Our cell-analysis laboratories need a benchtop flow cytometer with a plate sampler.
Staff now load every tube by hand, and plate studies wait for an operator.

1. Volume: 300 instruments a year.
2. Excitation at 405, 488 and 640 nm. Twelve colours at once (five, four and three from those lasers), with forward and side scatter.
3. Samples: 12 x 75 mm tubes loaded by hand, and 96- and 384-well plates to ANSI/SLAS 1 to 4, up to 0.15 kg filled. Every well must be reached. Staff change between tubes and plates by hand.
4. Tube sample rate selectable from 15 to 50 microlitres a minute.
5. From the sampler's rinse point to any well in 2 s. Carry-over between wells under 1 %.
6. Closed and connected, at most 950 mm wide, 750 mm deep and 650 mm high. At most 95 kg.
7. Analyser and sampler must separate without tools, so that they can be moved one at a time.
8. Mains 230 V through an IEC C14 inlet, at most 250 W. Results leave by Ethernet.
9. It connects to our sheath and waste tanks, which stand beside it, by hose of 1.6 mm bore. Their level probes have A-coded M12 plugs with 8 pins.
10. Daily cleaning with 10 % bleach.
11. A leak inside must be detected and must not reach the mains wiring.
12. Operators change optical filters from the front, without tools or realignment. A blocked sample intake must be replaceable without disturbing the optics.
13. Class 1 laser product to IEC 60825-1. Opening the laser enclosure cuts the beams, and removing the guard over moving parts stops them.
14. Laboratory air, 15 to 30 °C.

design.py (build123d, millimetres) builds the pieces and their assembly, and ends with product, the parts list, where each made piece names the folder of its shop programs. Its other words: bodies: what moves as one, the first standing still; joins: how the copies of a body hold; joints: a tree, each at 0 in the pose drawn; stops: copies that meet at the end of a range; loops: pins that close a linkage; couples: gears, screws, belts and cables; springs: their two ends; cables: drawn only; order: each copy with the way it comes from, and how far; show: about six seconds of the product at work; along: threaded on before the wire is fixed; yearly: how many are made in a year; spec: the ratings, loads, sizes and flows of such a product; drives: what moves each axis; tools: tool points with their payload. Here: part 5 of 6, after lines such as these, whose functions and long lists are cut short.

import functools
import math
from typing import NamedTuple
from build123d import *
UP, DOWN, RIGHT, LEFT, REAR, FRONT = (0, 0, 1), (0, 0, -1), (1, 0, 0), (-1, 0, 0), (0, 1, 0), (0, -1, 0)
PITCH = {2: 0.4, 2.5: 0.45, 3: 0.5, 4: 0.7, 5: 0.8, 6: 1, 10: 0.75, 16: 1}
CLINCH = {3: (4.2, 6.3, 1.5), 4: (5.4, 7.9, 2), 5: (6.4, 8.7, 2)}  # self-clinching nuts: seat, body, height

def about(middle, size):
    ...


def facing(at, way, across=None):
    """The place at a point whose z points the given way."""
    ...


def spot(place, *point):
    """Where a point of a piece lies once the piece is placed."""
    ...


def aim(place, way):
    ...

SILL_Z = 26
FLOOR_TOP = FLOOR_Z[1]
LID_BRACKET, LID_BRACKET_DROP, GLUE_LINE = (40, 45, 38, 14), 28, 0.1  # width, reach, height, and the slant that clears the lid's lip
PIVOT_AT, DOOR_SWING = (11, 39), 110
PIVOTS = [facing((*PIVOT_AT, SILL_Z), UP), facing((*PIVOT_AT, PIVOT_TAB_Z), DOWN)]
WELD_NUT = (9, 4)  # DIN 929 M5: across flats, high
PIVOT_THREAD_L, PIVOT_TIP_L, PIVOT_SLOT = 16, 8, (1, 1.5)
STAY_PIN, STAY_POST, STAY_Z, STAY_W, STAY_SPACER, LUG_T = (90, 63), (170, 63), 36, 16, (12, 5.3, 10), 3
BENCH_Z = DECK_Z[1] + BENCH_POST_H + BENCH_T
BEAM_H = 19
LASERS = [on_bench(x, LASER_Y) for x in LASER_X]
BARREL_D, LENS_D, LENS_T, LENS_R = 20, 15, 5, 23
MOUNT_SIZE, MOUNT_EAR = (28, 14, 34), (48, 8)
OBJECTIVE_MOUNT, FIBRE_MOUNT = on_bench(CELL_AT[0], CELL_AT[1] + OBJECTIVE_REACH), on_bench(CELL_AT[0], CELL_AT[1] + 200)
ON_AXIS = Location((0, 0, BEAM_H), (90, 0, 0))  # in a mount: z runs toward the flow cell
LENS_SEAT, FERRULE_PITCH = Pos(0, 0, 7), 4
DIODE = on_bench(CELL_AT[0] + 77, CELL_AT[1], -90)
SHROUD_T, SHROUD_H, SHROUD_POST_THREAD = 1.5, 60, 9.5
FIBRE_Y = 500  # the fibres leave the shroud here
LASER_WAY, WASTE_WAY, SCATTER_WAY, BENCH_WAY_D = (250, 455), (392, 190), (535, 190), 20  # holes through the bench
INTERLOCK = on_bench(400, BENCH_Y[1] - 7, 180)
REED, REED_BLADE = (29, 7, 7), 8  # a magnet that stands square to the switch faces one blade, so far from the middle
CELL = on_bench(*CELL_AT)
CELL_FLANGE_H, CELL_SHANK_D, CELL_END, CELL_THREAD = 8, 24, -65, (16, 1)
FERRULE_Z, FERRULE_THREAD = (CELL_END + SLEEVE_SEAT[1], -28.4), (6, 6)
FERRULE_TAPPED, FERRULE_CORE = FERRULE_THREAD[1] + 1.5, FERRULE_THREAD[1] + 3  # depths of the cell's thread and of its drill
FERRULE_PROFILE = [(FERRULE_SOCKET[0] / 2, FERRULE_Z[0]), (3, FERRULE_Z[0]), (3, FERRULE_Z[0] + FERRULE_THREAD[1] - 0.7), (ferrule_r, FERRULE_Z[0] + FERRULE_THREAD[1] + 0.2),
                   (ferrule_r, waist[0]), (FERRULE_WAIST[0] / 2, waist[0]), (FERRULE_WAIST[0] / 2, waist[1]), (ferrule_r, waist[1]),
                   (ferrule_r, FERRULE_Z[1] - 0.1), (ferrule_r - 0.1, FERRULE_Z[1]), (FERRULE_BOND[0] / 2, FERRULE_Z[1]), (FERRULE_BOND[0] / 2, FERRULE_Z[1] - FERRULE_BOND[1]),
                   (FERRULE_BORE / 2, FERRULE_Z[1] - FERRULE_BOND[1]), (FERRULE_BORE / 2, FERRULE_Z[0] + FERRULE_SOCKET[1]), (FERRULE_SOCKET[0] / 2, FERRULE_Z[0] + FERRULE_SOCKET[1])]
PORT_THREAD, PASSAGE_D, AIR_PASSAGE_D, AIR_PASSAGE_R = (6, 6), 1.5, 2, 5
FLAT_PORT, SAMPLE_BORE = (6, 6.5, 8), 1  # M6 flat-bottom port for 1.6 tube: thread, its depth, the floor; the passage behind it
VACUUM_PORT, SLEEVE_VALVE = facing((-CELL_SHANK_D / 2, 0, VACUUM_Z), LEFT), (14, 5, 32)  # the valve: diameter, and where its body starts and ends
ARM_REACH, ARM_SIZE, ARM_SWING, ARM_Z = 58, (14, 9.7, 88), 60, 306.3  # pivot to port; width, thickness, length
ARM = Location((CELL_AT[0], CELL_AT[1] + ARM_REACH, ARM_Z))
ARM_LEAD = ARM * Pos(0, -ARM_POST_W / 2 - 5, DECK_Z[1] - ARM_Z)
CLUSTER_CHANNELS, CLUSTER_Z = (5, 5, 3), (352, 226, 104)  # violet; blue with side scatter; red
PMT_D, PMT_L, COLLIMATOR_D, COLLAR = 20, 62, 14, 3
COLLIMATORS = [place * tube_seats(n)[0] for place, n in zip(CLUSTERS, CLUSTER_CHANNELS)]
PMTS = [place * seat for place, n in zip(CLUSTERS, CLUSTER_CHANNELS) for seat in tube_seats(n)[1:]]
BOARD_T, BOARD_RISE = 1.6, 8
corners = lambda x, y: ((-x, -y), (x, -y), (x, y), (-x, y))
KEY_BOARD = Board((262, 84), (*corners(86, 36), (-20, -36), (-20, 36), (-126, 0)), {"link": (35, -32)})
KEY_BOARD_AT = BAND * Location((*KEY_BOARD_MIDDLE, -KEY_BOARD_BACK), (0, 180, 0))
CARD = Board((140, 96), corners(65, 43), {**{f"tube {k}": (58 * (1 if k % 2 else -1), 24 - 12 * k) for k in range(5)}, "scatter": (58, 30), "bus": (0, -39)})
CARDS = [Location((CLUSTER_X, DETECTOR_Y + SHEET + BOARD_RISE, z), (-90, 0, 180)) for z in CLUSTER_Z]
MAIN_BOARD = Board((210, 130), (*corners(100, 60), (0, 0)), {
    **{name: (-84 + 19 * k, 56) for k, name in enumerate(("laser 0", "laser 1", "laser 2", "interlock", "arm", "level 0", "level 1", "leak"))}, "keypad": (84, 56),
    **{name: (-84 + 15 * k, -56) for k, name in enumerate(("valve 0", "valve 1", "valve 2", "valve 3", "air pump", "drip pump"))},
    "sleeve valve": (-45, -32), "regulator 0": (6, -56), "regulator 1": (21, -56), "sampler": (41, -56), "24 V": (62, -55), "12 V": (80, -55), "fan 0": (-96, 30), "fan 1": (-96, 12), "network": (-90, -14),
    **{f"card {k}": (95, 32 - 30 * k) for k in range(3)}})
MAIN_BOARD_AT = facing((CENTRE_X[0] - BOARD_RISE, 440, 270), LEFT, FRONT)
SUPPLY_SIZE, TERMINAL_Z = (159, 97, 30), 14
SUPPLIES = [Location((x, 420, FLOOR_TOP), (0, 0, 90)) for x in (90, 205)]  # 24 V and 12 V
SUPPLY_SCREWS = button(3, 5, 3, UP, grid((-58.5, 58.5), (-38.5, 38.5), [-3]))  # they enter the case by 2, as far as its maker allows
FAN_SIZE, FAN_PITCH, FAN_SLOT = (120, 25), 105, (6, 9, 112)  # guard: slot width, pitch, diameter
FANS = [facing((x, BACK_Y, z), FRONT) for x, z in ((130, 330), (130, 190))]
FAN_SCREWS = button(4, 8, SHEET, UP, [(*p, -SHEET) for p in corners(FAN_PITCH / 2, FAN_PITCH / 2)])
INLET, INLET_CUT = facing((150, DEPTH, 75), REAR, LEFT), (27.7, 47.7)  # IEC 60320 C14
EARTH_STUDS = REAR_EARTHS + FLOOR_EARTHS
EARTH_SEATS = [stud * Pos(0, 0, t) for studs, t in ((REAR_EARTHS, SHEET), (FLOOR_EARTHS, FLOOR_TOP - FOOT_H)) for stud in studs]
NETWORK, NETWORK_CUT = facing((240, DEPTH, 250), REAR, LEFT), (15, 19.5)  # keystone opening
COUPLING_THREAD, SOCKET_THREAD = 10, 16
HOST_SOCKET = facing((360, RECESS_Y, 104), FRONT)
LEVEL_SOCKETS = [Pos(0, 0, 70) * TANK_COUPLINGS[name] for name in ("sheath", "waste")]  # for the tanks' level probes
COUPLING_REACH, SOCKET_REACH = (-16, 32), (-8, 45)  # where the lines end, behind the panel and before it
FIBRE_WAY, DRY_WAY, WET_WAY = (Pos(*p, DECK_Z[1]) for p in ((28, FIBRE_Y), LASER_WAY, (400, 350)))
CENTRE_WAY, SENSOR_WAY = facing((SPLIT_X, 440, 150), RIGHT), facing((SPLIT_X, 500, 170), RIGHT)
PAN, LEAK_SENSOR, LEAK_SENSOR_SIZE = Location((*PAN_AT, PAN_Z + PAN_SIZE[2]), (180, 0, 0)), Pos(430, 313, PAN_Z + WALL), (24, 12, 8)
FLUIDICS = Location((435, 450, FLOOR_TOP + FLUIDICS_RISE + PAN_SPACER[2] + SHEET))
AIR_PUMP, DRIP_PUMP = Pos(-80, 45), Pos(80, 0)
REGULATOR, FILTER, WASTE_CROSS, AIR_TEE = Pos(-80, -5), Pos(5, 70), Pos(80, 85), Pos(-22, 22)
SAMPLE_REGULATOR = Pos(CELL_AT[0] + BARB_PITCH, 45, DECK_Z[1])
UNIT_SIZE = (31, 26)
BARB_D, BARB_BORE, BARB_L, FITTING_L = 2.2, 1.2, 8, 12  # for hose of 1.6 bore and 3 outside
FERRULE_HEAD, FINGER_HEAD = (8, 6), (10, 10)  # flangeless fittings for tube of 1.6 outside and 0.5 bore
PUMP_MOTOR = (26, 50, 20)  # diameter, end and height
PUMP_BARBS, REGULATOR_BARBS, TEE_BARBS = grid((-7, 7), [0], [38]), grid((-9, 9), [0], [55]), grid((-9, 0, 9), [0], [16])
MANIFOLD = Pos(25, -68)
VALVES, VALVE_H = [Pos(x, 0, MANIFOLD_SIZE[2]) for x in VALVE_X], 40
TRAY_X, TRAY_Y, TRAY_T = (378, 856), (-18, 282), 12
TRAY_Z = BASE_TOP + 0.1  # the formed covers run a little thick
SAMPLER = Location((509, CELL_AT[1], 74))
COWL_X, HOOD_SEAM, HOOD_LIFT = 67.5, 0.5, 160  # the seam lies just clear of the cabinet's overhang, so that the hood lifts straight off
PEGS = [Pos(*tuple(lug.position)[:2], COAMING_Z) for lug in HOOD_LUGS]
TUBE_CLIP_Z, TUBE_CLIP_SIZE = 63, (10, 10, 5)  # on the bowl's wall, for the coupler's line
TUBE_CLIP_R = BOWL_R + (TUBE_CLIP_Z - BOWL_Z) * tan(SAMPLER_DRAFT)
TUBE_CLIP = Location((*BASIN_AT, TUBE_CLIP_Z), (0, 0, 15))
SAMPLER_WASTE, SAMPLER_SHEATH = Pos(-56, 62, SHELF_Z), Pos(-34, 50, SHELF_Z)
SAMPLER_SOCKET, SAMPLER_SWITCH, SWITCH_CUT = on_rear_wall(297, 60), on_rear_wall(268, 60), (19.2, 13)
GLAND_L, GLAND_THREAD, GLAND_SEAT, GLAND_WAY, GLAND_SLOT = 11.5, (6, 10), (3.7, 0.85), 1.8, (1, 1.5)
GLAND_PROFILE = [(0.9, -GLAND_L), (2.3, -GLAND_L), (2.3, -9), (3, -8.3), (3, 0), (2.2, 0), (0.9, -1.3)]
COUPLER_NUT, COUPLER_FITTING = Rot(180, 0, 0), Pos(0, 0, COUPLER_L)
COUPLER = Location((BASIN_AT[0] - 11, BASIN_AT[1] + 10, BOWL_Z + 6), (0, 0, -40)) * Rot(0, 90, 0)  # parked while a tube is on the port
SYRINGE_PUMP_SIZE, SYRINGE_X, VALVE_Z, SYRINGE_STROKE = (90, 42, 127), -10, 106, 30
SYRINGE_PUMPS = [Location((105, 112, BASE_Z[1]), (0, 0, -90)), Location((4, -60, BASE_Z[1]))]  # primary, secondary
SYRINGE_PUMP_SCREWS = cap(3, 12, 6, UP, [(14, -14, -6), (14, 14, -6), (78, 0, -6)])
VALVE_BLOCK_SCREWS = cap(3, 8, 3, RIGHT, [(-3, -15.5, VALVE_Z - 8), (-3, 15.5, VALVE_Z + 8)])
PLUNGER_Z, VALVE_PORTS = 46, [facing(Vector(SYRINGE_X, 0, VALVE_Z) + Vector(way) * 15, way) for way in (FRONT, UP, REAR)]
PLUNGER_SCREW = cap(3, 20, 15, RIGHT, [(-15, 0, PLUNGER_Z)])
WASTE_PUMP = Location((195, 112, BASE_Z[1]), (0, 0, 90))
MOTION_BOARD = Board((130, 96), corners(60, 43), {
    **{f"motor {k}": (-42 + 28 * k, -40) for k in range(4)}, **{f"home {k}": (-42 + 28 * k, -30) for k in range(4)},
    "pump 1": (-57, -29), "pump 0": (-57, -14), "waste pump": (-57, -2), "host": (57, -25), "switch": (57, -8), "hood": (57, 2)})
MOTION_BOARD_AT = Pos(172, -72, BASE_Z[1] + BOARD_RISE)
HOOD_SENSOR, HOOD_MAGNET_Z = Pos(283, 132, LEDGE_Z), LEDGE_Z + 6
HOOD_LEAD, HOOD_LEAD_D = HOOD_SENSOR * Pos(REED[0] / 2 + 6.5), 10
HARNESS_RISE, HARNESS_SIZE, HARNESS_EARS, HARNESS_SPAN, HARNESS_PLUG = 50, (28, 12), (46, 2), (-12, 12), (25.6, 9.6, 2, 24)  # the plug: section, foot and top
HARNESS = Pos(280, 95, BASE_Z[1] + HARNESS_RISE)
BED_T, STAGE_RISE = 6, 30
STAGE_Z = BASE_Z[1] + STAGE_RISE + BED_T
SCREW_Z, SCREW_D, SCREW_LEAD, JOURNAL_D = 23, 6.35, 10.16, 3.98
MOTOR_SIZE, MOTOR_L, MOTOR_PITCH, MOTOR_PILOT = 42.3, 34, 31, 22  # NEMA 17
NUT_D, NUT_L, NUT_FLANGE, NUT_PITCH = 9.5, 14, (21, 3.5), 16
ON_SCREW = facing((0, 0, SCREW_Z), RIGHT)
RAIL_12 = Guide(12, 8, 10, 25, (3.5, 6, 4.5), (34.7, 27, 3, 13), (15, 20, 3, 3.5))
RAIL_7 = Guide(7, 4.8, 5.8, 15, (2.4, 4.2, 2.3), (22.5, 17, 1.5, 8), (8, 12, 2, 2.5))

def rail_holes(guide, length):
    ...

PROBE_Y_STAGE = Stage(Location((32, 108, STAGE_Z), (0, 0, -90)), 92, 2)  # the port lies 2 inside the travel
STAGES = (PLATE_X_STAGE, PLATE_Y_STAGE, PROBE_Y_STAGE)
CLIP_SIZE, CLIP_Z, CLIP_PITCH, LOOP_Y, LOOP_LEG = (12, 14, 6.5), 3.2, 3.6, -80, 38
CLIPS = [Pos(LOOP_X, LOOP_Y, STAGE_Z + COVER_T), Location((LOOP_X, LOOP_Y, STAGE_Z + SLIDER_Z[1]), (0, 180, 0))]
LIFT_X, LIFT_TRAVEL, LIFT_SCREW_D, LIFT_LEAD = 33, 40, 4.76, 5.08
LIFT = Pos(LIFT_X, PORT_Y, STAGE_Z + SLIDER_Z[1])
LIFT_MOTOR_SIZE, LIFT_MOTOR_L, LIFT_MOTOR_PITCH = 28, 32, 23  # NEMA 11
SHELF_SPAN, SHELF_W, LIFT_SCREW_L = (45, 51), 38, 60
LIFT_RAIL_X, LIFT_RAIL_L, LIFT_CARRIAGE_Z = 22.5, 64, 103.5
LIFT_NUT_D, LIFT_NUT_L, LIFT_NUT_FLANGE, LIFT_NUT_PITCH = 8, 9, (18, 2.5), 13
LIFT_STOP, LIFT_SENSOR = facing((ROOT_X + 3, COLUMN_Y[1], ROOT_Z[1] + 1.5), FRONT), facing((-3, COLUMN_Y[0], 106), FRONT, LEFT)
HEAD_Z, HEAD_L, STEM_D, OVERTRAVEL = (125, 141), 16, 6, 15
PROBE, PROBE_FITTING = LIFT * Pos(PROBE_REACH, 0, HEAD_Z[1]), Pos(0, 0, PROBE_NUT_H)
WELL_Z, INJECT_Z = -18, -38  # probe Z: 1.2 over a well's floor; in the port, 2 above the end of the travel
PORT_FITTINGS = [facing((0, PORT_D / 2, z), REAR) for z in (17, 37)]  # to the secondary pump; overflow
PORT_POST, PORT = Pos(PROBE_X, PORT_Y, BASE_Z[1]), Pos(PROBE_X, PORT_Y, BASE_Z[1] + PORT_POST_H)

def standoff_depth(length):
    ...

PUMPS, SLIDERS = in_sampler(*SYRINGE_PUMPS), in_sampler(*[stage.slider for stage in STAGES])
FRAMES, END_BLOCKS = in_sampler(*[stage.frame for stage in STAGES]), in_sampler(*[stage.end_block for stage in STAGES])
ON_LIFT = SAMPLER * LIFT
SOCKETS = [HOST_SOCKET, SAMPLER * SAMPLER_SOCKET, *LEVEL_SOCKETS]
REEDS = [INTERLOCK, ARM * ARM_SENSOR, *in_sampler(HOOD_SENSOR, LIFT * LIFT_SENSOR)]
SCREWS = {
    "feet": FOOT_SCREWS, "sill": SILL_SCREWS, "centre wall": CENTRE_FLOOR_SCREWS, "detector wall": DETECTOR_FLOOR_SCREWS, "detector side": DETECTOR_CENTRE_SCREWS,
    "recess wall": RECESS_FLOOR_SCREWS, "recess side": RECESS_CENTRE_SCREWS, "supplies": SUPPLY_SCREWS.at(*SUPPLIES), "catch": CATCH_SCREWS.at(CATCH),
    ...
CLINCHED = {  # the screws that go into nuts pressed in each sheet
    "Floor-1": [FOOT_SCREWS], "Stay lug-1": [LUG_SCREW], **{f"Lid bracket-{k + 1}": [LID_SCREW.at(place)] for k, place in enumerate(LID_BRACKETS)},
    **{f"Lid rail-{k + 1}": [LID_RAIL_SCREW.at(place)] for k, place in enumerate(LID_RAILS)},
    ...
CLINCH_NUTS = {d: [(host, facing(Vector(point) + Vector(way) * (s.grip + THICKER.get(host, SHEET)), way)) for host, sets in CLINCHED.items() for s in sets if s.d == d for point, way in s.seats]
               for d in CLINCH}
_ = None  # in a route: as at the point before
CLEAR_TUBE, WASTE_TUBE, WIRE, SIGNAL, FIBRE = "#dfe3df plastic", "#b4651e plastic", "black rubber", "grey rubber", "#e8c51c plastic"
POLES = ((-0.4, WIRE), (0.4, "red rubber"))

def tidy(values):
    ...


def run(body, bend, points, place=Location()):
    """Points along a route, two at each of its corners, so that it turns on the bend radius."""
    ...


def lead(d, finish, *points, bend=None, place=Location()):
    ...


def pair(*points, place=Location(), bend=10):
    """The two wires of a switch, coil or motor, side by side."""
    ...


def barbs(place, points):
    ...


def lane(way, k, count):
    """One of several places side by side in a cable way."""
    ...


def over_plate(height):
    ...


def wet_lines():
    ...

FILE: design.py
def cabinet_leads():
    socket = lambda name, out=0: spot(MAIN_BOARD_AT, *MAIN_BOARD.sockets[name], BOARD_T + out)
    on_card = lambda k, name, out=0: spot(CARDS[k], *CARD.sockets[name], BOARD_T + out)
    to_main = lambda name, out=24: [socket(name, out), socket(name)]
    down = lambda k, height: [(*lane(DRY_WAY, k, 7)[:2], height), (_, _, 385)]
    across = lambda k, name, way=CENTRE_WAY: [(332, *lane(way, k, 8)[1:]), (socket(name, 24)[0], _, _), *to_main(name)]
    terminal = lambda supply, k: spot(SUPPLIES[supply], SUPPLY_SIZE[0] / 2 - 9, 9.5 * (k - 3), TERMINAL_Z)
    to_terminal = lambda supply, k, height: [(*terminal(supply, k)[:2], height), terminal(supply, k)]
    tab = lambda x, y: [spot(INLET, x, y, -24), (_, 555, _)]
    inlet_tag, bond_tag, floor_tag, *supply_tags = ([spot(seat, x, 0, 2.7) for x in (18, 32)] for seat in EARTH_SEATS)
    motor_end = lambda place, out: spot(FLUIDICS * place, 0, PUMP_MOTOR[1] + out, PUMP_MOTOR[2])
    keypad = lambda out: spot(KEY_BOARD_AT, *KEY_BOARD.sockets["link"], BOARD_T + out)
    leads = [
        lead(2.5, "#58a33a rubber", *inlet_tag, (125, 565, 63), *tab(0, -12)[::-1]),
        lead(2.5, "#58a33a rubber", *bond_tag, (135, 575, 35), *floor_tag[::-1]),
        *pair(spot(INTERLOCK, REED[0] / 2, 0, 1.5), (350, _, _), (340, 470, BENCH_Z + 8), *down(0, BENCH_Z + 8), *to_main("interlock", 32)),
        *pair(spot(REEDS[1], REED[0] / 2, 0, 1.5), (_, _, 380), (*tuple(ARM_LEAD.position)[:2], 410), (_, _, 441), (330, 300, _), *down(6, 441), *to_main("arm", 32)),
        lead(4.5, SIGNAL, keypad(0), keypad(44), (_, _, 447), (200, 300, _), *down(5, 447), *to_main("keypad", 36)),
        lead(2.5, SIGNAL, spot(DIODE, -13, 0, 22), (*SCATTER_WAY, _), (_, _, 450), (480, 215, _), (430, 400, 453), *down(1, 453), on_card(1, "scatter", 70), on_card(1, "scatter")),
        lead(4, "blue rubber", spot(NETWORK, 0, 0, -30), (_, socket("network")[1], socket("network")[2]), socket("network")),
        *pair(motor_end(AIR_PUMP, 0), motor_end(AIR_PUMP, 14), (332, _, over_plate(51)), *across(0, "air pump")),
        *pair(motor_end(DRIP_PUMP, 0), motor_end(DRIP_PUMP, 11), (482, _, over_plate(41)), (470, 470, 175), *across(1, "drip pump")),
        *pair(spot(CELL * VACUUM_PORT, SLEEVE_VALVE[0] / 2, 0, SLEEVE_VALVE[2] - 6), (_, 160, _), (*tuple(WET_WAY.position)[:2], 450), (_, _, 380), (360, 420, 200), *across(3, "sleeve valve")),
        lead(2.5, SIGNAL, spot(FLUIDICS * REGULATOR, -UNIT_SIZE[0] / 2, 0, 35), (320, _, _), (_, _, 115), (345, 430, 138), *across(2, "regulator 0")),
        lead(2.5, SIGNAL, spot(SAMPLE_REGULATOR, -UNIT_SIZE[0] / 2, 0, 20), (360, _, _), (345, 330, _), (*LASER_WAY, _), (_, _, 375), *to_main("regulator 1", 40)),
        lead(2.5, SIGNAL, spot(LEAK_SENSOR, 0, 0, LEAK_SENSOR_SIZE[2]), (_, _, 195), (365, 470, _), *across(4, "leak", SENSOR_WAY)),
        *[lead(2.5, SIGNAL, spot(place, 0, 0, SOCKET_REACH[0]), (_, 560, _), (365, 520, 185), *across(2 * k, f"level {k}", SENSOR_WAY)) for k, place in enumerate(LEVEL_SOCKETS)],
        lead(4, WIRE, spot(HOST_SOCKET, 0, 0, SOCKET_REACH[0]), (_, 325, _), (332, 380, 150), (_, *tuple(CENTRE_WAY.position)[1:]), (socket("sampler", 24)[0], _, _), *to_main("sampler")),
        lead(5, WIRE, spot(SOCKETS[0], 0, 0, SOCKET_REACH[1]), (_, 215, _), (405, _, _), (440, TRAY_Y[1] - 5, TRAY_Z + TRAY_T + 2.6), (700, _, _), (760, 345, 100),
             spot(SOCKETS[1], 0, 0, SOCKET_REACH[1] + 35), spot(SOCKETS[1], 0, 0, SOCKET_REACH[1]))]
    for k, volts in enumerate(("24 V", "12 V")):
        leads += [lead(2.5, "#6b3b1e rubber", *tab(-7, 14), *to_terminal(k, 0, 70)), lead(2.5, "blue rubber", *tab(7, 14), *to_terminal(k, 1, 76)),
                  lead(2.5, "#58a33a rubber", *supply_tags[k], (_, 520, 62), *to_terminal(k, 2, 64))]
        leads += [lead(3, colour, *to_terminal(k, n, 110)[::-1], *[(x, y + side, z) for x, y, z in to_main(volts, 36)]) for n, side, colour in ((4, -2.5, WIRE), (5, 2.5, "red rubber"))]
        leads += pair(spot(FANS[k], FAN_SIZE[0] / 2, -40, 4), (212, _, _), *to_main(f"fan {k}", 36))
    for k, valve in enumerate(VALVES):
        leads += pair(spot(FLUIDICS * MANIFOLD * valve, 0, 0, VALVE_H), (_, _, over_plate(90)), (385, 425, 150), *across(4 + k, f"valve {k}"))
    for k, (laser, collimator) in enumerate(zip(LASERS, COLLIMATORS)):
        side = (k - 1) * FERRULE_PITCH
        end = spot(collimator, 0, 0, -PMT_L)
        leads += [lead(4, WIRE, spot(laser, 0, 70, 28), (_, 432, _), *down(3 - k if k < 2 else 4, _), *to_main(f"laser {k}", 36)),
                  lead(4, SIGNAL, on_card(k, "bus"), on_card(k, "bus", 55), *to_main(f"card {k}", 40)),
                  lead(2, FIBRE, spot(FIBRE_MOUNT * ON_AXIS, 0, side, -18), (_, FIBRE_Y + side, _), (FIBRE_WAY.position.X, _, _), (_, _, min(end[2], 350)), (end[0], 290, end[2]), end, bend=50)]
        first = sum(CLUSTER_CHANNELS[:k])
        for n in range(CLUSTER_CHANNELS[k]):
            leads.append(lead(2.5, WIRE, spot(PMTS[first + n], 0, 0, -PMT_L), (_, 198, _), on_card(k, f"tube {n}", 36.4), on_card(k, f"tube {n}")))
    return leads

def sampler_leads():
    """In the sampler's own coordinates. The 1.6 lines hold 0.2 microlitres a millimetre; the pumps chase the sample through them with sheath."""
    socket = lambda name, along: spot(MOTION_BOARD_AT * Pos(along), *MOTION_BOARD.sockets[name], BOARD_T)
    low, under = STAGE_Z - 4, STAGE_Z - BED_T - 4  # under the splash cover, and under the stage deck
    to_board = lambda name, along=0: [(*socket(name, along)[:2], low), socket(name, along)]
    inside = lambda d, finish, *points, bend=None: lead(d, finish, *points, bend=bend or 3.3 * d, place=SAMPLER)
    moving = lambda d, finish, *parts, side=0: {"d": d, "finish": finish, "through": [mark for body, *points in parts for mark in run(body, 3.6 * d, points, Pos(side, side, side) * SAMPLER)]}
    ferrule = lambda place, out=0: spot(place, 0, 0, FERRULE_HEAD[1] + out)
    primary, secondary = ([ferrule(pump * port) for port in VALVE_PORTS] for pump in SYRINGE_PUMPS)
    sheath, overflow = (spot(place, 0, 0, FITTING_L) for place in (SYRINGE_PUMPS[0] * VALVE_PORTS[2], PORT * PORT_FITTINGS[1]))
    waste, (plate_x, plate_y, probe_y) = barbs(WASTE_PUMP, PUMP_BARBS), STAGES
    on_motor = lambda stage, y, z: spot(stage.frame, -MOTOR_L / 2, y * MOTOR_SIZE / 2, SCREW_Z + z * MOTOR_SIZE / 2)
    on_sensor = lambda stage: spot(stage.sensor, 0, -12.4, 1.5)
    harness = lambda x, *heights: [spot(HARNESS, x, 0, z) for z in heights]
    to_plug, from_socket = (lambda x: harness(x, HARNESS_PLUG[3] + 17, HARNESS_PLUG[3])), (lambda x: harness(x, HARNESS_SPAN[0], HARNESS_SPAN[0] - 18))
    probe, coupler = ferrule(PROBE * PROBE_FITTING), COUPLER * COUPLER_FITTING

    def rolling(d, finish, side, name, *start):
        """Through the clip under the saddle, round a loop that rolls with plate X, and through the clip on the cover."""
        (x, y, bottom), top = spot(CLIPS[0], 0, side * CLIP_PITCH / 2, CLIP_Z), CLIPS[1].position.Z - CLIP_Z
        marks = run("plate X", 3.3 * d, [*start, (_, y, top), (x - LOOP_LEG / 2, _, _)], SAMPLER)
        marks += run("frame", 3.3 * d, [(x - LOOP_LEG, y, bottom), (264 + 2 * side, _, _), (_, -116 - 2 * side, low), (172, _, _), *to_board(name)], SAMPLER)
        return {"d": d, "finish": finish, "through": marks}

    return [
        inside(3, CLEAR_TUBE, spot(SAMPLER_SHEATH, 0, 0, COUPLING_REACH[0]), (_, _, 22), (-52, 34, _), (-42, 6, _), (10, _, _), (52, 108, 21), (66, 133, 15), (143, _, 14), (_, 131, 60), (_, *sheath[1:]), sheath),
        inside(3, WASTE_TUBE, waste[1], (_, _, 72), (160, 137, _), (135, _, 18), (55, _, 16), (25, 60, _), (10, 14, _), (-45, _, _), (-55, 36, _), (*tuple(SAMPLER_WASTE.position)[:2], _), spot(SAMPLER_WASTE, 0, 0, COUPLING_REACH[0])),
        inside(3, WASTE_TUBE, overflow, (_, 114, _), (200, 112, 120), (*waste[0][:2], 90), waste[0]),
        inside(1.6, CLEAR_TUBE, primary[1], (_, _, 146), (90, 98, _), (78.5, 70, 139.5), (76, -60, _), (40, -72, 142), (secondary[0][0], _, _), (_, -88, _), (_, _, secondary[0][2]), secondary[0]),
        inside(1.6, CLEAR_TUBE, ferrule(PORT * PORT_FITTINGS[0]), (_, 108, _), (140, _, _), (130, 100, 139.5), (100, 80, _), (80, -50, _), (40, secondary[1][1], 142.5), (secondary[1][0], _, _), secondary[1]),
        # Once round the bowl: 260 long, where the injection tube takes 170.
        inside(1.6, CLEAR_TUBE, secondary[2], (_, -32, _), (-42, _, _), (-44, -12, 100), (*spot(TUBE_CLIP, TUBE_CLIP_R - GLUE_LINE - TUBE_CLIP_SIZE[2] + 1.6, 0, 0)[:2], 80), (_, _, 45), (-58, 25, 37), (-90, 16, _),
               (-98, -14, _), (-72, -38, _), ferrule(coupler, 12), ferrule(coupler)),
        moving(1.6, CLEAR_TUBE, ("frame", primary[0], (78, _, _), (_, 105, _), (_, _, 156), (105, _, 182), (_, _, 205)), ("probe mount", (118, 45, 250), (150, 25, probe[2] + 6.5), (probe[0], 45, _), (*probe[:2], _), probe)),
        inside(3, WIRE, on_motor(plate_x, -1, 0), (_, -66, _), (98.5, _, 58), (_, -112, low), *to_board("motor 0")),
        inside(2.5, SIGNAL, on_sensor(plate_x), (_, -49, _), (_, -69, 54), (98.5, _, 51), (_, -95, low), (121, _, _), *to_board("home 0")),
        rolling(3, WIRE, -1, "motor 1", spot(plate_y.frame, LOOP_Y - CLIP_PITCH / 2 - plate_y.frame.position.Y, 0, SCREW_Z - MOTOR_SIZE / 2)),
        rolling(2.5, SIGNAL, 1, "home 1", on_sensor(plate_y), (252, _, _), (_, -60, _)),
        inside(3, WIRE, on_motor(probe_y, 0, -1), (_, _, 34), (55, 60, _), (66, 10, _), (104, 2, under), (150, -10, _), (165, -68, _), (175, -88, low), *to_board("motor 2")),
        inside(2.5, SIGNAL, on_sensor(probe_y), (8, _, _), (_, _, 30), (50, 45, _), (66, 8, _), (108, 6, _), (155, -8, under), (170, -68, _), (178, -84, low), *to_board("home 2")),
        moving(2.5, WIRE, ("probe Y", spot(LIFT, -LIFT_MOTOR_SIZE / 2, 0, 20), (10.5, _, _), (_, _, 100)),
               ("frame", (9.5, 33, 50), (_, _, 31), (70, 5, _), (160, 0, _), (172, -24, under), (180, -68, _), (196, -88, low), *to_board("motor 3"))),
        *[moving(1.2, colour, ("probe Y", spot(LIFT * LIFT_SENSOR, REED[0] / 2 - 1, REED[1] / 2, 1.5), (_, _, 158), (11.8, _, 146), (_, _, 100)),
                 ("frame", (9.5, 45, 50), (_, _, 27), (70, 10, _), (165, 5, _), (177, -24, under), (185, -68, _), (200, -84, low), *to_board("home 3", 1)), side=side) for side, colour in POLES],
        inside(3, WIRE, spot(SYRINGE_PUMPS[0], SYRINGE_PUMP_SIZE[0], 8, 21), (_, 5, _), (122, -20, under), (_, -62, _), (_, -72, low), *to_board("pump 0")),
        inside(3, WIRE, spot(SYRINGE_PUMPS[1], 75, -SYRINGE_PUMP_SIZE[1] / 2, 24), (_, -97, _), (100, -101, low - 3), *to_board("pump 1")),
        *pair(spot(WASTE_PUMP, 0, *PUMP_MOTOR[1:]), (134, _, _), (_, 30, _), (116, -20, under), (_, -56, _), *to_board("waste pump"), place=SAMPLER),
        # On the housing, to the harness plug; then from its socket to the board.
        inside(4, WIRE, spot(SAMPLER_SOCKET, 0, 0, SOCKET_REACH[0]), (_, 122, _), (_, _, 101), *to_plug(7)),
        *pair(spot(SAMPLER_SWITCH, 0, 0, -17.1), (_, 118, _), (_, _, 101), *to_plug(-10), place=SAMPLER),
        *pair(spot(HOOD_SENSOR, REED[0] / 2, 0, 1.5), (HOOD_LEAD.position.X, _, _), (_, _, 98), (280, 124, _), *to_plug(-4), place=SAMPLER),
        inside(4, WIRE, *from_socket(7), (284, -64, _), (256, -92, low), *to_board("host"), bend=12.2),
        *pair(*from_socket(-4), (272, -60, _), (254, -80, low), *to_board("switch"), place=SAMPLER, bend=5),
        *pair(*from_socket(-10), (266, -56, _), (252, -70, low), *to_board("hood"), place=SAMPLER)]


CABLES = wet_lines() + cabinet_leads() + sampler_leads()

# ================================================================ product
BLUE, BLACK, ANODISED = "#1430e0 paint", "black paint", "#17181a aluminium"
STEEL, ALUMINIUM, SHEET_ALUMINIUM, STAINLESS, ACETAL = "steel DC01", "aluminium 6061-T6", "aluminium 5052-H32", "stainless steel 316", "acetal (POM)"
WETTED = "PPSU"  # bears the daily cleaning with 10 % bleach
AXES = ("Plate X", "Plate Y", "Probe Y")


def some(piece, first, last=None):
    return [f"{piece}-{k}" for k in range(first, (last or first) + 1)]


def one(*pieces):
    return [f"{piece}-1" for piece in pieces]


def screwed(*names):
    """The copies of the named sets of screws."""
    found, count = [], {}
    for name, s in SCREWS.items():
        before = count.get(s.piece, 0)
        count[s.piece] = before + len(s.seats)
        found += some(s.piece, before + 1, count[s.piece]) if name in names else []
    return found


def thread(d, start, end, male=False, pitch=None):
    return {"male": male, "d": d, "pitch": pitch or PITCH[d], "from": tidy(start), "to": tidy(end)}


def along_z(d, start, end, male=False, at=(0, 0)):
    return thread(d, (*at, start), (*at, end), male)


def taps_for(s, depth):
    return [thread(s.d, Vector(point) + Vector(way) * s.grip, Vector(point) + Vector(way) * (s.grip + depth)) for point, way in s.seats]


def made(material, finish, *names, **more):
    return {name: {"folder": name.lower().replace(" ", "_"), "material": material, "finish": finish, **more} for name in names}


def bought(name, material, finish, grams, *threads, **more):
    return {"bought": name, "material": material, "finish": finish, "grams": grams, **({"threads": list(threads)} if threads else {}), **more}


def standoff(d, length, stud, grams):
    name = f"brass pillar M{d} x {length}, " + (f"stud {stud} long" if stud else "tapped at both ends")
    foot = along_z(d, 0, -stud, True) if stud else along_z(d, 0, standoff_depth(length))
    return bought(name, "brass", "brass", grams, foot, along_z(d, length, length - standoff_depth(length)))


def screw_drive(axis, name, pitch, size, depth, nut_pitch, nut_size, nut_depth, grams):
    return {f"{axis} motor": bought(name, "steel", "#2a2a2c paint", grams[0], *[along_z(size, 0, -depth, at=at) for at in corners(pitch / 2, pitch / 2)]),
            f"{axis} screw": bought(name, "stainless steel", "steel", grams[1]),
            f"{axis} nut": bought(name, "phosphor bronze", "bronze", grams[2], *[along_z(nut_size, 0, -nut_depth, at=(x, 0)) for x in about(0, nut_pitch)])}


def ball_rail(axis, guide, length, grams_a_mm, grams):
    name, top, (along, across, size, depth) = f"profile rail and carriage miniature {guide.width}, standard, {length} long", guide.carriage[3], guide.taps
    return {f"{axis} rail": bought(name, "stainless steel", "steel", round(grams_a_mm * length)),
            f"{axis} carriage": bought(name, "stainless steel", "steel", grams, *[along_z(size, top, top - depth, at=at) for at in corners(along / 2, across / 2)])}


SYRINGE_DRIVE = "syringe pump drive 24 V 12 W, stepper with lead screw and home sensor, 30 mm stroke, RS-485"
PUMP_VALVE, SYRINGE = "rotary three-port valve with input, output and bypass positions, M6 flat-bottom ports, with its stepper, 24 V 3 W", "glass syringe 500 microlitres with PTFE plunger"
PIECES = {
    **made("mild steel S235", BLUE, "Floor"),
    **made(STEEL, BLUE, "Left panel", "Right panel", "Rear panel", "Skirt", "Hatch", "Hatch frame", "Service cover"),
    **made(SHEET_ALUMINIUM, BLUE, "Sill", threads=[thread(5, (*PIVOT_AT, SILL_Z), (*PIVOT_AT, FLOOR_TOP))]),
    **made("mild steel S235", "zinc steel", "Stay lug", "Dock plate"),
    **made(STEEL, BLACK, "Centre wall", "Detector wall", "Recess wall", "Deck", "Band stay", "Stand", "Filler"),
    **made(STEEL, "zinc steel", "Lid bracket", "Lid rail", "Door liner", "Door stay", "Fluidics plate"),
    **made("ABS", BLUE, "Lid", "Door"),
    **made("ABS", "black plastic", "Plinth", "Outrigger cover", "Tray", "Filter holder", "Cowl", "Drip pan"),
    **made("ABS", "#e2e2d6 plastic", "Sampler housing"),
    **made("acrylic", "#30372b clear", "Hood", "Hood lug", "Syringe guard"),
    **made("PET", "#dfe2e4 plastic", "Keypad plate"),
    **made("foam", "black foam", "Air filter", "Holder pad"),
    **made("FR4", "green plastic", "Keypad board", "Acquisition card", "Main board", "Motion board"),
    **made(SHEET_ALUMINIUM, ANODISED, "Shroud", "Long cluster cover", "Short cluster cover", "Base plate", "Stage deck", "Splash cover"),
    **made(ALUMINIUM, ANODISED, "Optical bench", "Bench post", "Barrel mount", "Lens barrel", "Arm post", "Long cluster block", "Short cluster block", "Housing post",
           "Saddle", "Motor bracket", "End block", "Slider", "Plate nest", "Probe column", "Motor shelf", "Port post", "Probe arm"),
    **made(ALUMINIUM, "aluminium", "Tube arm", threads=[along_z(4, ARM_SIZE[1], 0, at=(0, -ARM_REACH))]),
    **made(STAINLESS, "steel", "Injection tube", "Outer sleeve", "Tube protector", "Probe", "Probe nut"),
    **made(STAINLESS, "steel", "Ferrule", threads=[along_z(FERRULE_THREAD[0], FERRULE_Z[0], FERRULE_PROFILE[2][1], True)]),
    **made("stainless steel 303", "steel", "Stay bush"),
    **made("alloy steel 42CrMo4", "blackened steel", "Pivot pin", threads=[along_z(5, -PIVOT_THREAD_L, 0, True)]),
    **made(ACETAL, "black plastic", "Knob", "Hood peg", "Dock cone"),
    **made(WETTED, "black plastic", "Flow cell cap"),
    **made(WETTED, "#d9cfb4 plastic", "Valve manifold", "Wash port", "Sample coupler"),
    **made(WETTED, "#d9cfb4 plastic", "Gland", threads=[along_z(GLAND_THREAD[0], GLAND_PROFILE[2][1], 0, True)]),
    **made(WETTED, "black plastic", "Flow cell body", threads=[along_z(CELL_THREAD[0], CELL_END, -58, True), along_z(FERRULE_THREAD[0], FERRULE_Z[0], FERRULE_Z[0] + FERRULE_TAPPED)]),
    **made(STAINLESS, "steel", "Retainer", threads=[along_z(CELL_THREAD[0], -56, CELL_END + 1.5)]),
    **made(ACETAL, "black plastic", "Tube rest", threads=[along_z(4, -7, -1.5, True)]),
    **made("stainless steel 304", "steel", "Probe spring"),

    **{s.piece: {"bought": f"{'ISO4762' if s.head == 'Cap' else 'ISO7380'} M{s.d:g}x{s.length:g}"} for s in SCREWS.values()},
    **{piece: {"bought": name} for piece, name in {
        "Stud": "STUD M4x10", "Nut M3": "ISO4032 M3", "Nut M4": "ISO4032 M4", "Nut M5": "ISO4032 M5", "Magnet": "MAGNET 6x3", "Keypad standoff": "STANDOFF M3x12", "Board standoff": "STANDOFF M3x10",
        "Set screw": "ISO4026 M4x6", "Beam bar": "ISO2338 3x32", "Lift stop": "ISO2338 3x16", "Home flag": "ISO2338 3x10", "Dowel pin": "ISO2338 3x10",
        "Probe clip": "DIN6799 5", "Cuvette O-ring": "ORING 5x1",
        "Sleeve O-ring": "ORING 3x2", "Tube O-ring": "ORING 1.5x1", "Pan foot": "FOOT 12x6", "Retainer O-ring": "ORING 12x1", "Gland O-ring": "ORING 1.5x1", "Fluidics standoff": "STANDOFF M4x12", **{f"Clinch nut M{d}": f"CLINCH M{d}" for d in CLINCH},
        "Thrust washer": "NYLON M6", "Wave washer": "DIN137 M6", "Buffer": "FOOT 8x4", "Bearing outer ring": "BEARING 624",
        "Bearing inner ring": "BEARING 624", "Sampler switch": "SWITCH rocker"}.items()},
    "Filler screw": {"bought": "ISO7380 M4x8", "finish": "zinc steel"},
    "Foot": bought("rubber foot 30 x 15, screw hole M5 with a steel washer moulded in, 21 kg", "rubber", "black rubber", 10.7),
    "Sampler foot": bought("rubber foot 20 x 15, screw hole M4 with a steel washer moulded in, 9 kg", "rubber", "black rubber", 4.8),
    "Grommet": bought("push-in grommet, 19 mm bore, for 2 mm sheet", "rubber", "black rubber", 2, flexible=True),
    "Small grommet": bought("push-in grommet, 4 mm bore, for 2 mm sheet", "rubber", "black rubber", 0.3, flexible=True),
    "Pan grommet": bought("push-in grommet, 8 mm bore, for 3 mm sheet", "rubber", "black rubber", 1, flexible=True),
    "Toothed washer": bought("toothed lock washer DIN 6798 A 4.3", "spring steel", "zinc steel", 0.15),
    "Pivot bush": bought("flanged plain bush 4 x 5.5 x 6, flange 9.5, wrapped bronze with PTFE", "phosphor bronze", "bronze", 0.8),
    "Door catch": bought("magnetic catch 46 x 14, 4 kg", "ferrite magnet in ABS", "white plastic", 14.4),
    "Lid tape": bought("double-sided acrylic foam tape 12 x 0.6, cut to length", "foam", "black foam", 2.5),
    "Deck dam": bought("self-adhesive strip 6 x 5, cut to length", "rubber EPDM", "black rubber", 18),
    "Bench dam": bought("self-adhesive strip 6 x 5, cut to length", "rubber EPDM", "black rubber", 15.7),
    "Cable clip": bought("self-adhesive clip for two 3 mm cables, 12 x 14", "PA6", "white plastic", 0.5),
    "Tube clip": bought("self-adhesive clip for 1.6 mm tube, 10 x 10", "PA6", "white plastic", 0.3),
    "Weld nut": bought("hexagon weld nut DIN 929 M5", "mild steel S235", "steel", 1, along_z(5, 0, WELD_NUT[1], False)),
    "Arm pivot": bought("shoulder screw ISO 7379 6 x 12, M5, 12.9", "alloy steel 12.9", "blackened steel", 6.5, along_z(5, -2, -9.5, True)),
    "Arm stop": bought("hardened dowel pin ISO 8734 5 x 20", "hardened steel", "steel", 3),
    "Stay spacer": bought("round spacer M5 x 10, bore 5.3, outside 12, aluminium", "aluminium", "aluminium", 2.5),
    "Docking spacer": bought("round spacer M4 x 15, bore 4.3, outside 8, nylon", "PA6", "black plastic", 0.5),
    "Pan spacer": bought("round spacer M4 x 20, bore 4.3, outside 8, aluminium", "aluminium", "aluminium", 1.9),
    "Shroud standoff": standoff(4, SHROUD_H, 8, 21),
    "Motion standoff": standoff(3, BOARD_RISE, 6, 1.8),
    "Harness standoff": standoff(3, HARNESS_RISE, 6, 10.8),
    "Stage standoff": standoff(4, STAGE_RISE, 0, 9.2),
    "Socket nut": bought("thin panel nut M16x1, hexagon 19, 2.5 thick, brass", "brass", "nickel", 2.4, along_z(SOCKET_THREAD, 0, 2.5)),
    "Coupling nut": bought("thin panel nut M10x0.75, hexagon 12, 2 thick, brass", "brass", "nickel", 0.8, along_z(COUPLING_THREAD, 0, 2)),

    "Key": bought("key for boards with green LED, cap 18 x 20, contact 12 V 50 mA", "ABS", "#26272b plastic", 4),
    "Level bar": bought("LED level bar 11 x 68, 10 segments, 5 V", "PC", "#1d1e22 plastic", 11),
    "Display": bought("serial character display 8 x 1, window 51 x 13, 5 V", "glass", "#8d9478 plastic", 18),
    **{f"Supply {volts} V": bought(f"enclosed power supply {volts} V 150 W, {amps} A, 159 x 97 x 30", "aluminium", "aluminium", 480, *taps_for(SUPPLY_SCREWS, 3.5)) for volts, amps in ((24, 6.5), (12, 12.5))},
    "Fan": bought("axial fan 120 x 120 x 25, 24 V 3 W, 135 m3/h, with M4 inserts", "PBT", "black plastic", 172, *taps_for(FAN_SCREWS, 8)),
    "Mains inlet": bought("mains entry module C14 with two-pole switch and 4 A fuse, 250 V", "PA6", "black plastic", 30),
    "Earth tag": bought("crimp ring terminal M4, 1.5 mm2", "copper", "tin", 1),
    "Network socket": bought("RJ45 keystone coupler, shielded", "PC", "black plastic", 9),
    "Link socket": bought("circular connector M12 A, 8 pins, panel, 30 V, 2 A a pin", "brass", "nickel", 21, along_z(SOCKET_THREAD, 0, SOCKET_REACH[0], True), thread(12, (0, 0, 4), (0, 0, -5), pitch=1)),
    "Link plug": bought("circular plug M12 A, 8 pins, moulded on its cable", "PVC", "black plastic", 16, thread(12, (0, 0, 4), (0, 0, -4), True, 1)),
    "Harness socket": bought("keyed panel socket with screw ears, 12 crimp contacts at 4.2 pitch, 7 A each", "PA6", "white plastic", 7),
    "Harness plug": bought("keyed latching plug, 12 crimp contacts at 4.2 pitch, 7 A each", "PA6", "white plastic", 6),
    "Reed switch": bought("reed switch in a flanged case, 29 x 7, 30 V 0.5 A", "ABS", "black plastic", 2),
    "Reed actuator": bought("bar magnet for a reed switch, in a flanged case, 29 x 7", "alnico magnet in ABS", "black plastic", 3),
    "Home sensor": bought("slotted optical sensor, 5 mm gap, 5 V", "PBT", "black plastic", 2),
    "Leak sensor": bought("optical leak sensor, self-adhesive, 12 V, open collector", "PC", "white plastic", 4),

    **{f"{colour} laser": bought(f"laser head {nm} nm {mw} mW with driver and cooler, 12 V 12 W", "aluminium", "#2c2d31 paint", 160) for colour, nm, mw in (("Red", 640, 40), ("Blue", 488, 20), ("Violet", 405, 50))},
    "Beam shaper": bought("afocal cylinder-lens beam shaper in a 20 mm barrel, 0.7 round to 3.1 x 0.43, coated for its laser", "aluminium", ANODISED, 28),
    "Mirror mount": bought("kinematic mount for a 25 mm mirror, two locking adjusters of 0.25 pitch, 4 degrees", "aluminium", ANODISED, 48),
    "Fibre mount": bought("x-y flexure mount for a 20 mm barrel, two locking adjusters, 1 mm", "aluminium", ANODISED, 55, along_z(4, MOUNT_SIZE[2], BEAM_H + BARREL_D / 2)),
    "Lens": bought("achromat 15 mm, focal length 45, coated 400-700 nm", "glass", "clear glass", 2),
    "Scatter filter": bought("band-pass filter 488/10, 12.5 x 2", "glass", "clear glass", 0.6),
    "Neutral filter": bought("absorbing neutral density filter, density 1.0, 12.5 x 2", "glass", "#55575a clear", 0.6),
    "Steering mirror": bought("dichroic beam combiner 25 x 3, 45 degrees", "glass", "clear glass", 3.7),
    "Collection lens": bought("gel-coupled collection objective, NA 1.2", "brass", "blackened steel", 75),
    "Fibre head": bought("three-fibre pick-up head, 400 micrometre cores", "aluminium", "aluminium", 15),
    "Scatter diode": bought("silicon PIN photodiode 10 mm in a case with a filter seat, without amplifier", "aluminium", ANODISED, 35),
    "Cuvette": bought("fused silica flow cuvette 10 x 10 x 24, channel 430 x 180 micrometres, 2.5 behind its recessed window", "glass", "clear glass", 5),
    "Long-pass mirror": bought("long-pass dichroic mirror 12.5 x 2", "glass", "clear glass", 0.6),
    "Band-pass filter": bought("band-pass filter 12.5 x 2", "glass", "clear glass", 0.6),
    "Photomultiplier": bought("side-window photomultiplier module with its high-voltage supply and a keyed collar, 12 V 0.3 W", "steel", "blackened steel", 55),
    "Collimator": bought("fibre collimator with turning prism and a keyed collar", "brass", "nickel", 45),

    "Air pump": bought("diaphragm air pump 24 V 5 W, 0.7 bar", "PPS", "dark grey plastic", 150),
    "Drip pump": bought("peristaltic pump with gear motor 24 V 2 W, 1.5 ml/min, shut when it stands", "PPS", "dark grey plastic", 120),
    "Waste pump": bought("peristaltic pump 24 V 4 W, 0.1 l/min, shut when it stands", "PPS", "dark grey plastic", 140),
    "Pressure regulator": bought("electronic pressure regulator 0 to 0.5 bar, 24 V 2 W", "aluminium", "aluminium", 130),
    "Sample regulator": bought("electronic differential pressure regulator 0 to 100 mbar, 0.1 mbar, with a wet reference port, vents when off, 24 V 2 W", "aluminium", "aluminium", 130),
    "Sheath filter": bought("filter capsule 0.2 micrometres, two outlets and a vent valve", "PP", "white plastic", 45),
    "Waste junction": bought("five-way tube junction", "PP", "white plastic", 14),
    "Air tee": bought("three-way tube junction", "PP", "white plastic", 14),
    "Solenoid valve": bought("2/2 isolation valve for manifolds, with its gasket, 24 V 2 W", "PEEK", "#2c2d31 paint", 45),
    "Sleeve valve": bought("2/2 isolation valve, normally shut, 10 microlitres inside, M6 flat-bottom nose and barb, 24 V 1.5 W", "PEEK", "#2c2d31 paint", 16, along_z(FLAT_PORT[0], 0, 1 - FLAT_PORT[1], True)),
    "Fitting": bought("barbed fitting M6 for hose of 1.6 bore, thread coated with PTFE sealant", "PP", "white plastic", 0.4, along_z(PORT_THREAD[0], 0, 1 - PORT_THREAD[1], True)),
    **{piece: bought(f"{kind} M6 with its ferrule, for 1.6 mm tube", "PEEK", finish, grams, along_z(FLAT_PORT[0], 0, 1 - FLAT_PORT[1], True))
       for piece, kind, finish, grams in (("Ferrule fitting", "flangeless nut", "white plastic", 0.5), ("Finger nut", "finger-tight nut", "#6a5a42 plastic", 1.1))},
    **{piece: bought("panel quick coupling M10 with its plug, barbs for hose of 1.6 bore", "PP", finish, 7, along_z(COUPLING_THREAD, 0, COUPLING_REACH[0] + BARB_L, True))
       for piece, finish in (("Coupling", "#d9cfb4 plastic"), ("Waste coupling", "#f0501a plastic"))},
    "Tube seal": bought("spring-energised lip seal 8.7 x 10.6 x 6", "rubber FKM", "white plastic", 0.3),
    "Sample tube": bought("sample tube 12 x 75", "PS", "clear", 2.3),
    "Microplate": bought("96-well microplate, ANSI/SLAS", "PS", "clear", 65, prop=True),
    "Syringe drive": bought(SYRINGE_DRIVE, "aluminium", "#141416 paint", 720, *taps_for(SYRINGE_PUMP_SCREWS, 7), *taps_for(VALVE_BLOCK_SCREWS, 7)),
    "Syringe carriage": bought(SYRINGE_DRIVE, "aluminium", "aluminium", 3, *taps_for(PLUNGER_SCREW, 6)),
    "Pump valve": bought(PUMP_VALVE, "stainless steel", "steel", 75, along_z(6, VALVE_Z - 12, VALVE_Z - 6.5, at=(SYRINGE_X, 0)),
                         *[thread(FLAT_PORT[0], port.position, spot(port, 0, 0, -FLAT_PORT[1])) for port in VALVE_PORTS]),
    "Valve plug": bought(PUMP_VALVE, "PTFE", "white plastic", 2),
    "Syringe barrel": bought(SYRINGE, "glass", "clear glass", 5, along_z(6, VALVE_Z - 12, VALVE_Z - 7, True, (SYRINGE_X, 0))),
    "Syringe plunger": bought(SYRINGE, "stainless steel", "steel", 10),
    **screw_drive("Probe Z", "lead screw stepper NEMA 11 x 32, 0.67 A, 0.06 N m, lead 5.08, with nut", LIFT_MOTOR_PITCH, 2.5, 2.5, LIFT_NUT_PITCH, 2, LIFT_NUT_FLANGE[1], (85, 27, 6)),
    **ball_rail("Probe Z", RAIL_7, LIFT_RAIL_L, 0.22, 10)}
for axis, stage in zip(AXES, STAGES):
    PIECES |= screw_drive(axis, f"lead screw stepper NEMA 17 x 34, 1.2 A, 0.26 N m, lead 10.16, {stage.screw_length:g} long, with nut", MOTOR_PITCH, 3, 4.5, NUT_PITCH, 2.5, NUT_FLANGE[1], (175, 35 + round(0.25 * (stage.screw_length + MOTOR_L)), 13))
    PIECES |= ball_rail(axis, RAIL_12, stage.rail_length, 0.65, 34)


def nuts_in(host):
    """The self-clinching nuts of a sheet, each with its place."""
    return [(f"Clinch nut M{d}-{k + 1}", place) for d, nuts in CLINCH_NUTS.items() for k, (sheet, place) in enumerate(nuts) if sheet == host]


def slider_parts(k):
    return [f"Slider-{k + 1}", f"Home flag-{k + 1}", *one(f"{AXES[k]} nut", f"{AXES[k]} carriage"), *screwed(f"nut {k}", f"slider {k}")]


def bed_parts(k):
    return [*[f"{piece}-{k + 1}" for piece in ("Motor bracket", "End block", "Bearing outer ring", "Home sensor")], *some("Buffer", 2 * k + 1, 2 * k + 2),
            *one(f"{AXES[k]} motor", f"{AXES[k]} rail"), *screwed(f"rail {k}", f"sensor {k}", f"motor {k}", f"bed {k}")]


BODIES = {
    "frame": one("Floor"),
    "door": [*one("Door", "Door liner", "Knob", "Stay lug", "Stay bush"), *some("Pivot bush", 1, 2), *[nut for nut, _ in nuts_in("Stay lug-1")], *screwed("knob", "lug")],
    "door stay": one("Door stay"),
    "hood": ["Hood-1", *some("Hood lug", 1, 2), "Syringe guard-1", "Magnet-6"],
    "tube arm": [*one("Tube arm", "Tube rest"), "Magnet-5"],
    "plate X": [*slider_parts(0), "Saddle-1", "Cable clip-2", *screwed("saddle"), *bed_parts(1)],
    "plate Y": [*slider_parts(1), *one("Plate nest", "Microplate"), *screwed("nest")],
    "probe Y": [*slider_parts(2), *one("Probe column", "Motor shelf", "Lift stop", "Probe Z motor", "Probe Z rail"), "Reed switch-4", *some("Dowel pin", 2, 3), *screwed("column", "lift rail", "lift sensor", "lift motor", "shelf")],
    "probe Z": [*one("Probe arm", "Probe Z nut", "Probe Z carriage", "Probe spring"), "Magnet-7", *screwed("lift nut", "probe arm")],
    "probe mount": [*one("Probe nut", "Probe", "Probe clip"), "Ferrule fitting-8"],
    "probe Z rotor": one("Probe Z screw"),
    **{f"{axis[0].lower()}{axis[1:]} rotor": [f"{axis} screw-1", f"Bearing inner ring-{k + 1}"] for k, axis in enumerate(AXES)},
    **{f"{name} syringe": [f"Syringe carriage-{k + 1}", f"Syringe plunger-{k + 1}", *screwed(f"plunger {k}")] for k, name in enumerate(("primary", "secondary"))},
    **{f"{name} valve": [f"Valve plug-{k + 1}"] for k, name in enumerate(("primary", "secondary"))}}


def joined(how, copies, hosts):
    return [[copy, host, how] for copy, host in zip(copies, [hosts] * len(copies) if isinstance(hosts, str) else hosts)]


LID_HOLDERS = some("Lid bracket", 1, 2) + some("Lid rail", 1, 3)
JOINS = [
    *joined("press", some("Stud", 1, 16), one(*["Left panel"] * 3, *["Right panel"] * 3, *["Rear panel"] * 2, *["Floor"] * 3, *["Hatch"] * 2, *["Left panel"] * 3)),
    *[[nut, host, "press"] for host in CLINCHED for nut, _ in nuts_in(host)],
    *joined("press", some("Fluidics standoff", 1, 4), "Floor-1"),
    *joined("press", some("Keypad standoff", 1, 7), "Left panel-1"),
    *joined("press", some("Board standoff", 1, 17), ["Detector wall-1"] * 12 + ["Centre wall-1"] * 5),
    *joined("press", some("Pivot bush", 1, 2), "Door liner-1"),
    *joined("press", some("Arm stop", 1, 2), "Arm post-1"),
    *joined("press", some("Home flag", 1, 3), some("Slider", 1, 3)),
    *joined("press", some("Dowel pin", 1, 3), ["Optical bench-1", "Slider-3", "Slider-3"]),
    *joined("glue", some("Bearing outer ring", 1, 3), some("End block", 1, 3)),
    *joined("glue", some("Bearing inner ring", 1, 3), one(*[f"{axis} screw" for axis in AXES])),
    *joined("press", one("Beam bar", "Lift stop", "Tube seal", "Sample tube"), one("Optical bench", "Probe column", "Retainer", "Tube seal")),
    *joined("glue", one("Injection tube", "Outer sleeve", "Probe"), one("Ferrule", "Retainer", "Probe nut")),
    ["Tube protector-1", "Retainer-2", "glue"], ["Retainer-2", "Deck-1", "rests"],
    *joined("snap", some("Grommet", 1, 5) + one("Small grommet"), ["Deck-1"] * 3 + one("Centre wall", "Centre wall", "Deck")),
    *joined("snap", one("Network socket", "Sampler switch", "Harness plug"), one("Rear panel", "Sampler housing", "Harness socket")),
    *joined("snap", some("Pan grommet", 1, 4), "Drip pan-1"), *joined("glue", some("Pan foot", 1, 4), "Drip pan-1"),
    *joined("glue", some("Lid bracket", 1, 2) + some("Lid tape", 1, 3), "Lid-1"), *joined("glue", some("Lid tape", 1, 3), some("Lid rail", 1, 3)),
    *joined("glue", some("Hood lug", 1, 2) + one("Syringe guard"), "Hood-1"),
    *joined("glue", one("Door liner", "Keypad plate", "Air filter", "Cowl", "Tube clip"), one("Door", "Left panel", "Hatch", "Sampler housing", "Sampler housing")),
    *joined("glue", one("Bench dam", "Deck dam", "Leak sensor", "Scatter filter", "Neutral filter") + some("Cable clip", 1, 2), one("Optical bench", "Deck", "Drip pan", "Scatter diode", "Scatter diode", "Splash cover", "Saddle")),
    *joined("glue", some("Holder pad", 1, 26), some("Filter holder", 1, 26)),
    *joined("glue", some("Magnet", 1, 7), ["Hatch frame-1"] * 4 + one("Tube arm", "Hood", "Probe arm")),
    *joined("magnet", ["Hatch-1"] * 4, some("Magnet", 1, 4)), *joined("weld", one("Hatch frame", "Weld nut", "Stay lug"), one("Left panel", "Left panel", "Door liner")),
    *joined("glue", some("Lens", 1, 2), some("Lens barrel", 1, 2)),
    *joined("glue", some("Steering mirror", 1, 3), some("Mirror mount", 1, 3)),
    *joined("glue", some("Long-pass mirror", 1, 13) + some("Band-pass filter", 1, 13), some("Filter holder", 1, 26)),
    *joined("glue", some("Buffer", 1, 6), [f"{piece}-{k}" for k in (1, 2, 3) for piece in ("Motor bracket", "End block")]),
    *joined("solder", [*some("Key", 1, 9), *some("Level bar", 1, 2), "Display-1"], "Keypad board-1"),
    ["Microplate-1", "Plate nest-1", "rests"], ["Sample coupler-1", "Sampler housing-1", "rests"],
    *joined("rests", some("Pan foot", 1, 4), "Floor-1")]


def joint(name, kind, on, place, way, span=None, **more):
    return {"name": name, "type": kind, "on": on, "moves": name, "at": tidy(place.position), "axis": tidy(aim(place, way)), **({"range": list(span)} if span else {}), **more}


def stop(name, at, *between):
    return {"joint": name, "at": at, "between": list(between)}


JOINTS = [
    joint("door", "hinge", "frame", PIVOTS[0], DOWN, (0, DOOR_SWING), holds_by="hand"),
    joint("door stay", "hinge", "door", Pos(*STAY_PIN, STAY_Z + 1), DOWN),
    joint("hood", "slide", "frame", SAMPLER * PEGS[0], UP, (0, HOOD_LIFT), loose=True),
    joint("tube arm", "hinge", "frame", ARM, UP, (-ARM_SWING, ARM_SWING), holds_by=["Wave washer-1", "Tube arm-1"])]
STOPS = [stop("door", 0, "Door liner-1", "Door catch-1"), stop("door", DOOR_SWING, "Door stay-1", "Stay bush-2"),
         stop("hood", 0, "Hood-1", "Sampler housing-1"),
         stop("tube arm", -ARM_SWING, "Tube arm-1", "Arm stop-1"), stop("tube arm", ARM_SWING, "Tube arm-1", "Arm stop-2")]
COUPLES, DRIVES = [], []


def screw_axis(axis, on, place, way, span, lead, rated, peak, speed):
    """A slide, and the rotor whose lead screw moves it."""
    name = axis[0].lower() + axis[1:]
    JOINTS.extend([joint(name, "slide", on, place, way, span), joint(f"{name} rotor", "hinge", on, place, way)])
    COUPLES.append({"follows": f"{name} rotor", "drive": name, "ratio": round(-360 / lead, 3), "between": one(f"{axis} screw", f"{axis} nut"), "unit": True})
    DRIVES.append({"joint": name, "by": one(f"{axis} motor", f"{axis} screw"), "rated": rated, "peak": peak, "speed": speed, "brake": False})
    return name


# 0.26 N m on a lead of 10.16 mm at 50 % gives 80 N standing and 35 N at speed; 0.06 N m on 5.08 mm gives 35 N and 15 N.
for k, (axis, stage, on) in enumerate(zip(AXES, STAGES, ("frame", "plate X", "frame"))):
    span = (-stage.stands, stage.travel - stage.stands)
    name = screw_axis(axis, on, FRAMES[k] * ON_SCREW, UP, span, SCREW_LEAD, 35, 80, 150)
    STOPS += [stop(name, at, f"Slider-{k + 1}", f"Buffer-{2 * k + end + 1}") for end, at in enumerate(span)]
screw_axis("Probe Z", "probe Y", ON_LIFT * Pos(0, 0, SHELF_SPAN[0]), UP, (-LIFT_TRAVEL, 0), LIFT_LEAD, 15, 35, 80)
STOPS += [stop("probe Z", 0, "Probe arm-1", "Lift stop-1"), stop("probe Z", -LIFT_TRAVEL, "Probe arm-1", "Motor shelf-1")]
JOINTS += [joint("probe mount", "slide", "probe Z", SAMPLER * PROBE, UP, (0, OVERTRAVEL), after={"probe Z": WELL_Z})]
STOPS += [stop("probe mount", 0, "Probe nut-1", "Probe arm-1"), stop("probe mount", OVERTRAVEL, "Probe clip-1", "Probe arm-1")]
for k, (name, pump) in enumerate(zip(("primary", "secondary"), PUMPS)):
    drive, carriage = f"Syringe drive-{k + 1}", f"Syringe carriage-{k + 1}"
    JOINTS += [joint(f"{name} syringe", "slide", "frame", pump * Pos(10, 0, PLUNGER_Z), UP, (-SYRINGE_STROKE, 0)),
               joint(f"{name} valve", "hinge", "frame", pump * Pos(SYRINGE_X, 0, VALVE_Z), RIGHT, (-90, 90))]
    STOPS += [stop(f"{name} syringe", at, carriage, drive) for at in (-SYRINGE_STROKE, 0)]
    DRIVES += [{"joint": f"{name} syringe", "by": [drive, carriage], "rated": 50, "peak": 70, "speed": 15, "brake": False},
               {"joint": f"{name} valve", "by": [f"Pump valve-{k + 1}", f"Valve plug-{k + 1}"], "rated": 0.1, "peak": 0.15, "speed": 300, "brake": False}]

# ---------------------------------------------------------------- order of assembly
# The screws of the moving axes, pumps, fans, door stay and tube arm go in with medium thread-locker.
def put(copies, way, travel, **more):
    return [{"put": [copies] if isinstance(copies, str) else copies, "from": tidy(way), "travel": travel, **more}]


def each(copies, places, way, travel):
    """Copies that come from a way given in their own places; those that come the same way share a step."""
    ways = {}
    for copy, place in zip(copies, places):
        ways.setdefault(tuple(tidy(aim(place, way))), []).append(copy)
    return [step for way, names in ways.items() for step in put(names, way, travel)]


def drive_in(*names):
    return [step for name in names for s in [SCREWS[name]] for step in each(screwed(name), [facing(*seat) for seat in s.seats], DOWN, s.length + 3)]


def group(name, first, *steps):
    return [{"group": name, "steps": [{"put": [first] if isinstance(first, str) else first}, *[step for part in steps for step in part]]}]


def clinch(*hosts):
    return each(*zip(*[nut for host in hosts for nut in nuts_in(host)]), UP, 4)


def earth_steps(first, last):
    return [step for piece, before in (("Toothed washer", 0), ("Earth tag", 0), ("Nut M4", 6)) for step in each(some(piece, before + first, before + last), EARTH_STUDS[first - 1:], UP, 10)]


def bulkhead(copy, nut, place):
    return each([copy], [place], UP, 25) + each([nut], [place], DOWN, 20)


def cluster_steps(k, name, number):
    first = sum(CLUSTER_CHANNELS[:k]) + 1
    last = first + CLUSTER_CHANNELS[k] - 1
    return [*group(f"cluster {k}", f"{name} cluster block-{number}", put([*some("Photomultiplier", first, last), f"Collimator-{k + 1}"], FRONT, 70), put(f"{name} cluster cover-{number}", FRONT, 20),
                   drive_in(f"cluster cover {k}"), put([f"@holder {n + side}" for n in range(first, last + 1) for side in (0, 13)], FRONT, 25)),
            *put(f"@cluster {k}", FRONT, 50), *drive_in(f"cluster {k}")]


def axis_steps(k):
    axis, frame, n = AXES[k], FRAMES[k], k + 1
    ahead, stage = aim(frame, RIGHT), STAGES[k]
    covered = [abs(x + stage.travel / 2 - stage.stands) < 24 for x in rail_holes(RAIL_12, stage.rail_length)]
    rail = lambda hidden: [copy for copy, under in zip(screwed(f"rail {k}"), covered) if under == hidden]
    return [*put(one(f"{axis} rail", f"{axis} carriage"), UP, 15), *put(rail(False), UP, 11),
            *put(rail(True), UP, 11, aside={f"{axis} carriage-1": tidy(Vector(ahead) * (48 if stage is PROBE_Y_STAGE else 35))}),
            *put(f"Home sensor-{n}", UP, 15), *drive_in(f"sensor {k}"),
            *group(f"slider {k}", f"Slider-{n}", put(f"Home flag-{n}", DOWN, 8), put(some("Dowel pin", 2, 3), UP, 8) if stage is PROBE_Y_STAGE else []),
            *group(f"end {k}", f"End block-{n}", each([f"Bearing outer ring-{n}", f"Bearing inner ring-{n}", f"Buffer-{2 * n}"], [frame] * 3, LEFT, 8)),
            *group(f"axis {k}", f"Motor bracket-{n}", put(f"Buffer-{2 * n - 1}", ahead, 6), each(one(f"{axis} motor", f"{axis} screw", f"{axis} nut"), [frame] * 3, LEFT, stage.screw_length + 5),
                   drive_in(f"motor {k}"), put(f"@slider {k}", ahead, stage.screw_length), drive_in(f"nut {k}"), put(f"@end {k}", ahead, 10)),
            *put(f"@axis {k}", UP, 20), *drive_in(f"bed {k}", f"slider {k}")]


def pump_steps(k):
    n, out = k + 1, aim(PUMPS[k], LEFT)
    fittings = some("Ferrule fitting", 3, 5) if k else [*some("Ferrule fitting", 1, 2), "Fitting-14"]
    return [*group(f"pump valve {k}", [f"Pump valve-{n}", f"Valve plug-{n}"], each(fittings, [PUMPS[k] * port for port in VALVE_PORTS], UP, 9)), *put(f"@pump valve {k}", out, 22), *drive_in(f"valve {k}"),
            {"put": [f"Syringe barrel-{n}", f"Syringe plunger-{n}"], "path": [[0, 0, -7], tidy(Vector(out) * 8)]}, *drive_in(f"plunger {k}")]


FRAME_STEPS = [
    {"put": one("Floor")}, *clinch("Floor-1"), *put([*some("Fluidics standoff", 1, 4), *some("Stud", 9, 11)], DOWN, 14), *earth_steps(3, 5),
    *put(some("Foot", 1, 5), DOWN, 10), *drive_in("feet"), *put("Sill-1", UP, 10), *drive_in("sill"), *put("Filler-1", FRONT, 10), *put("Filler screw-1", FRONT, 11),
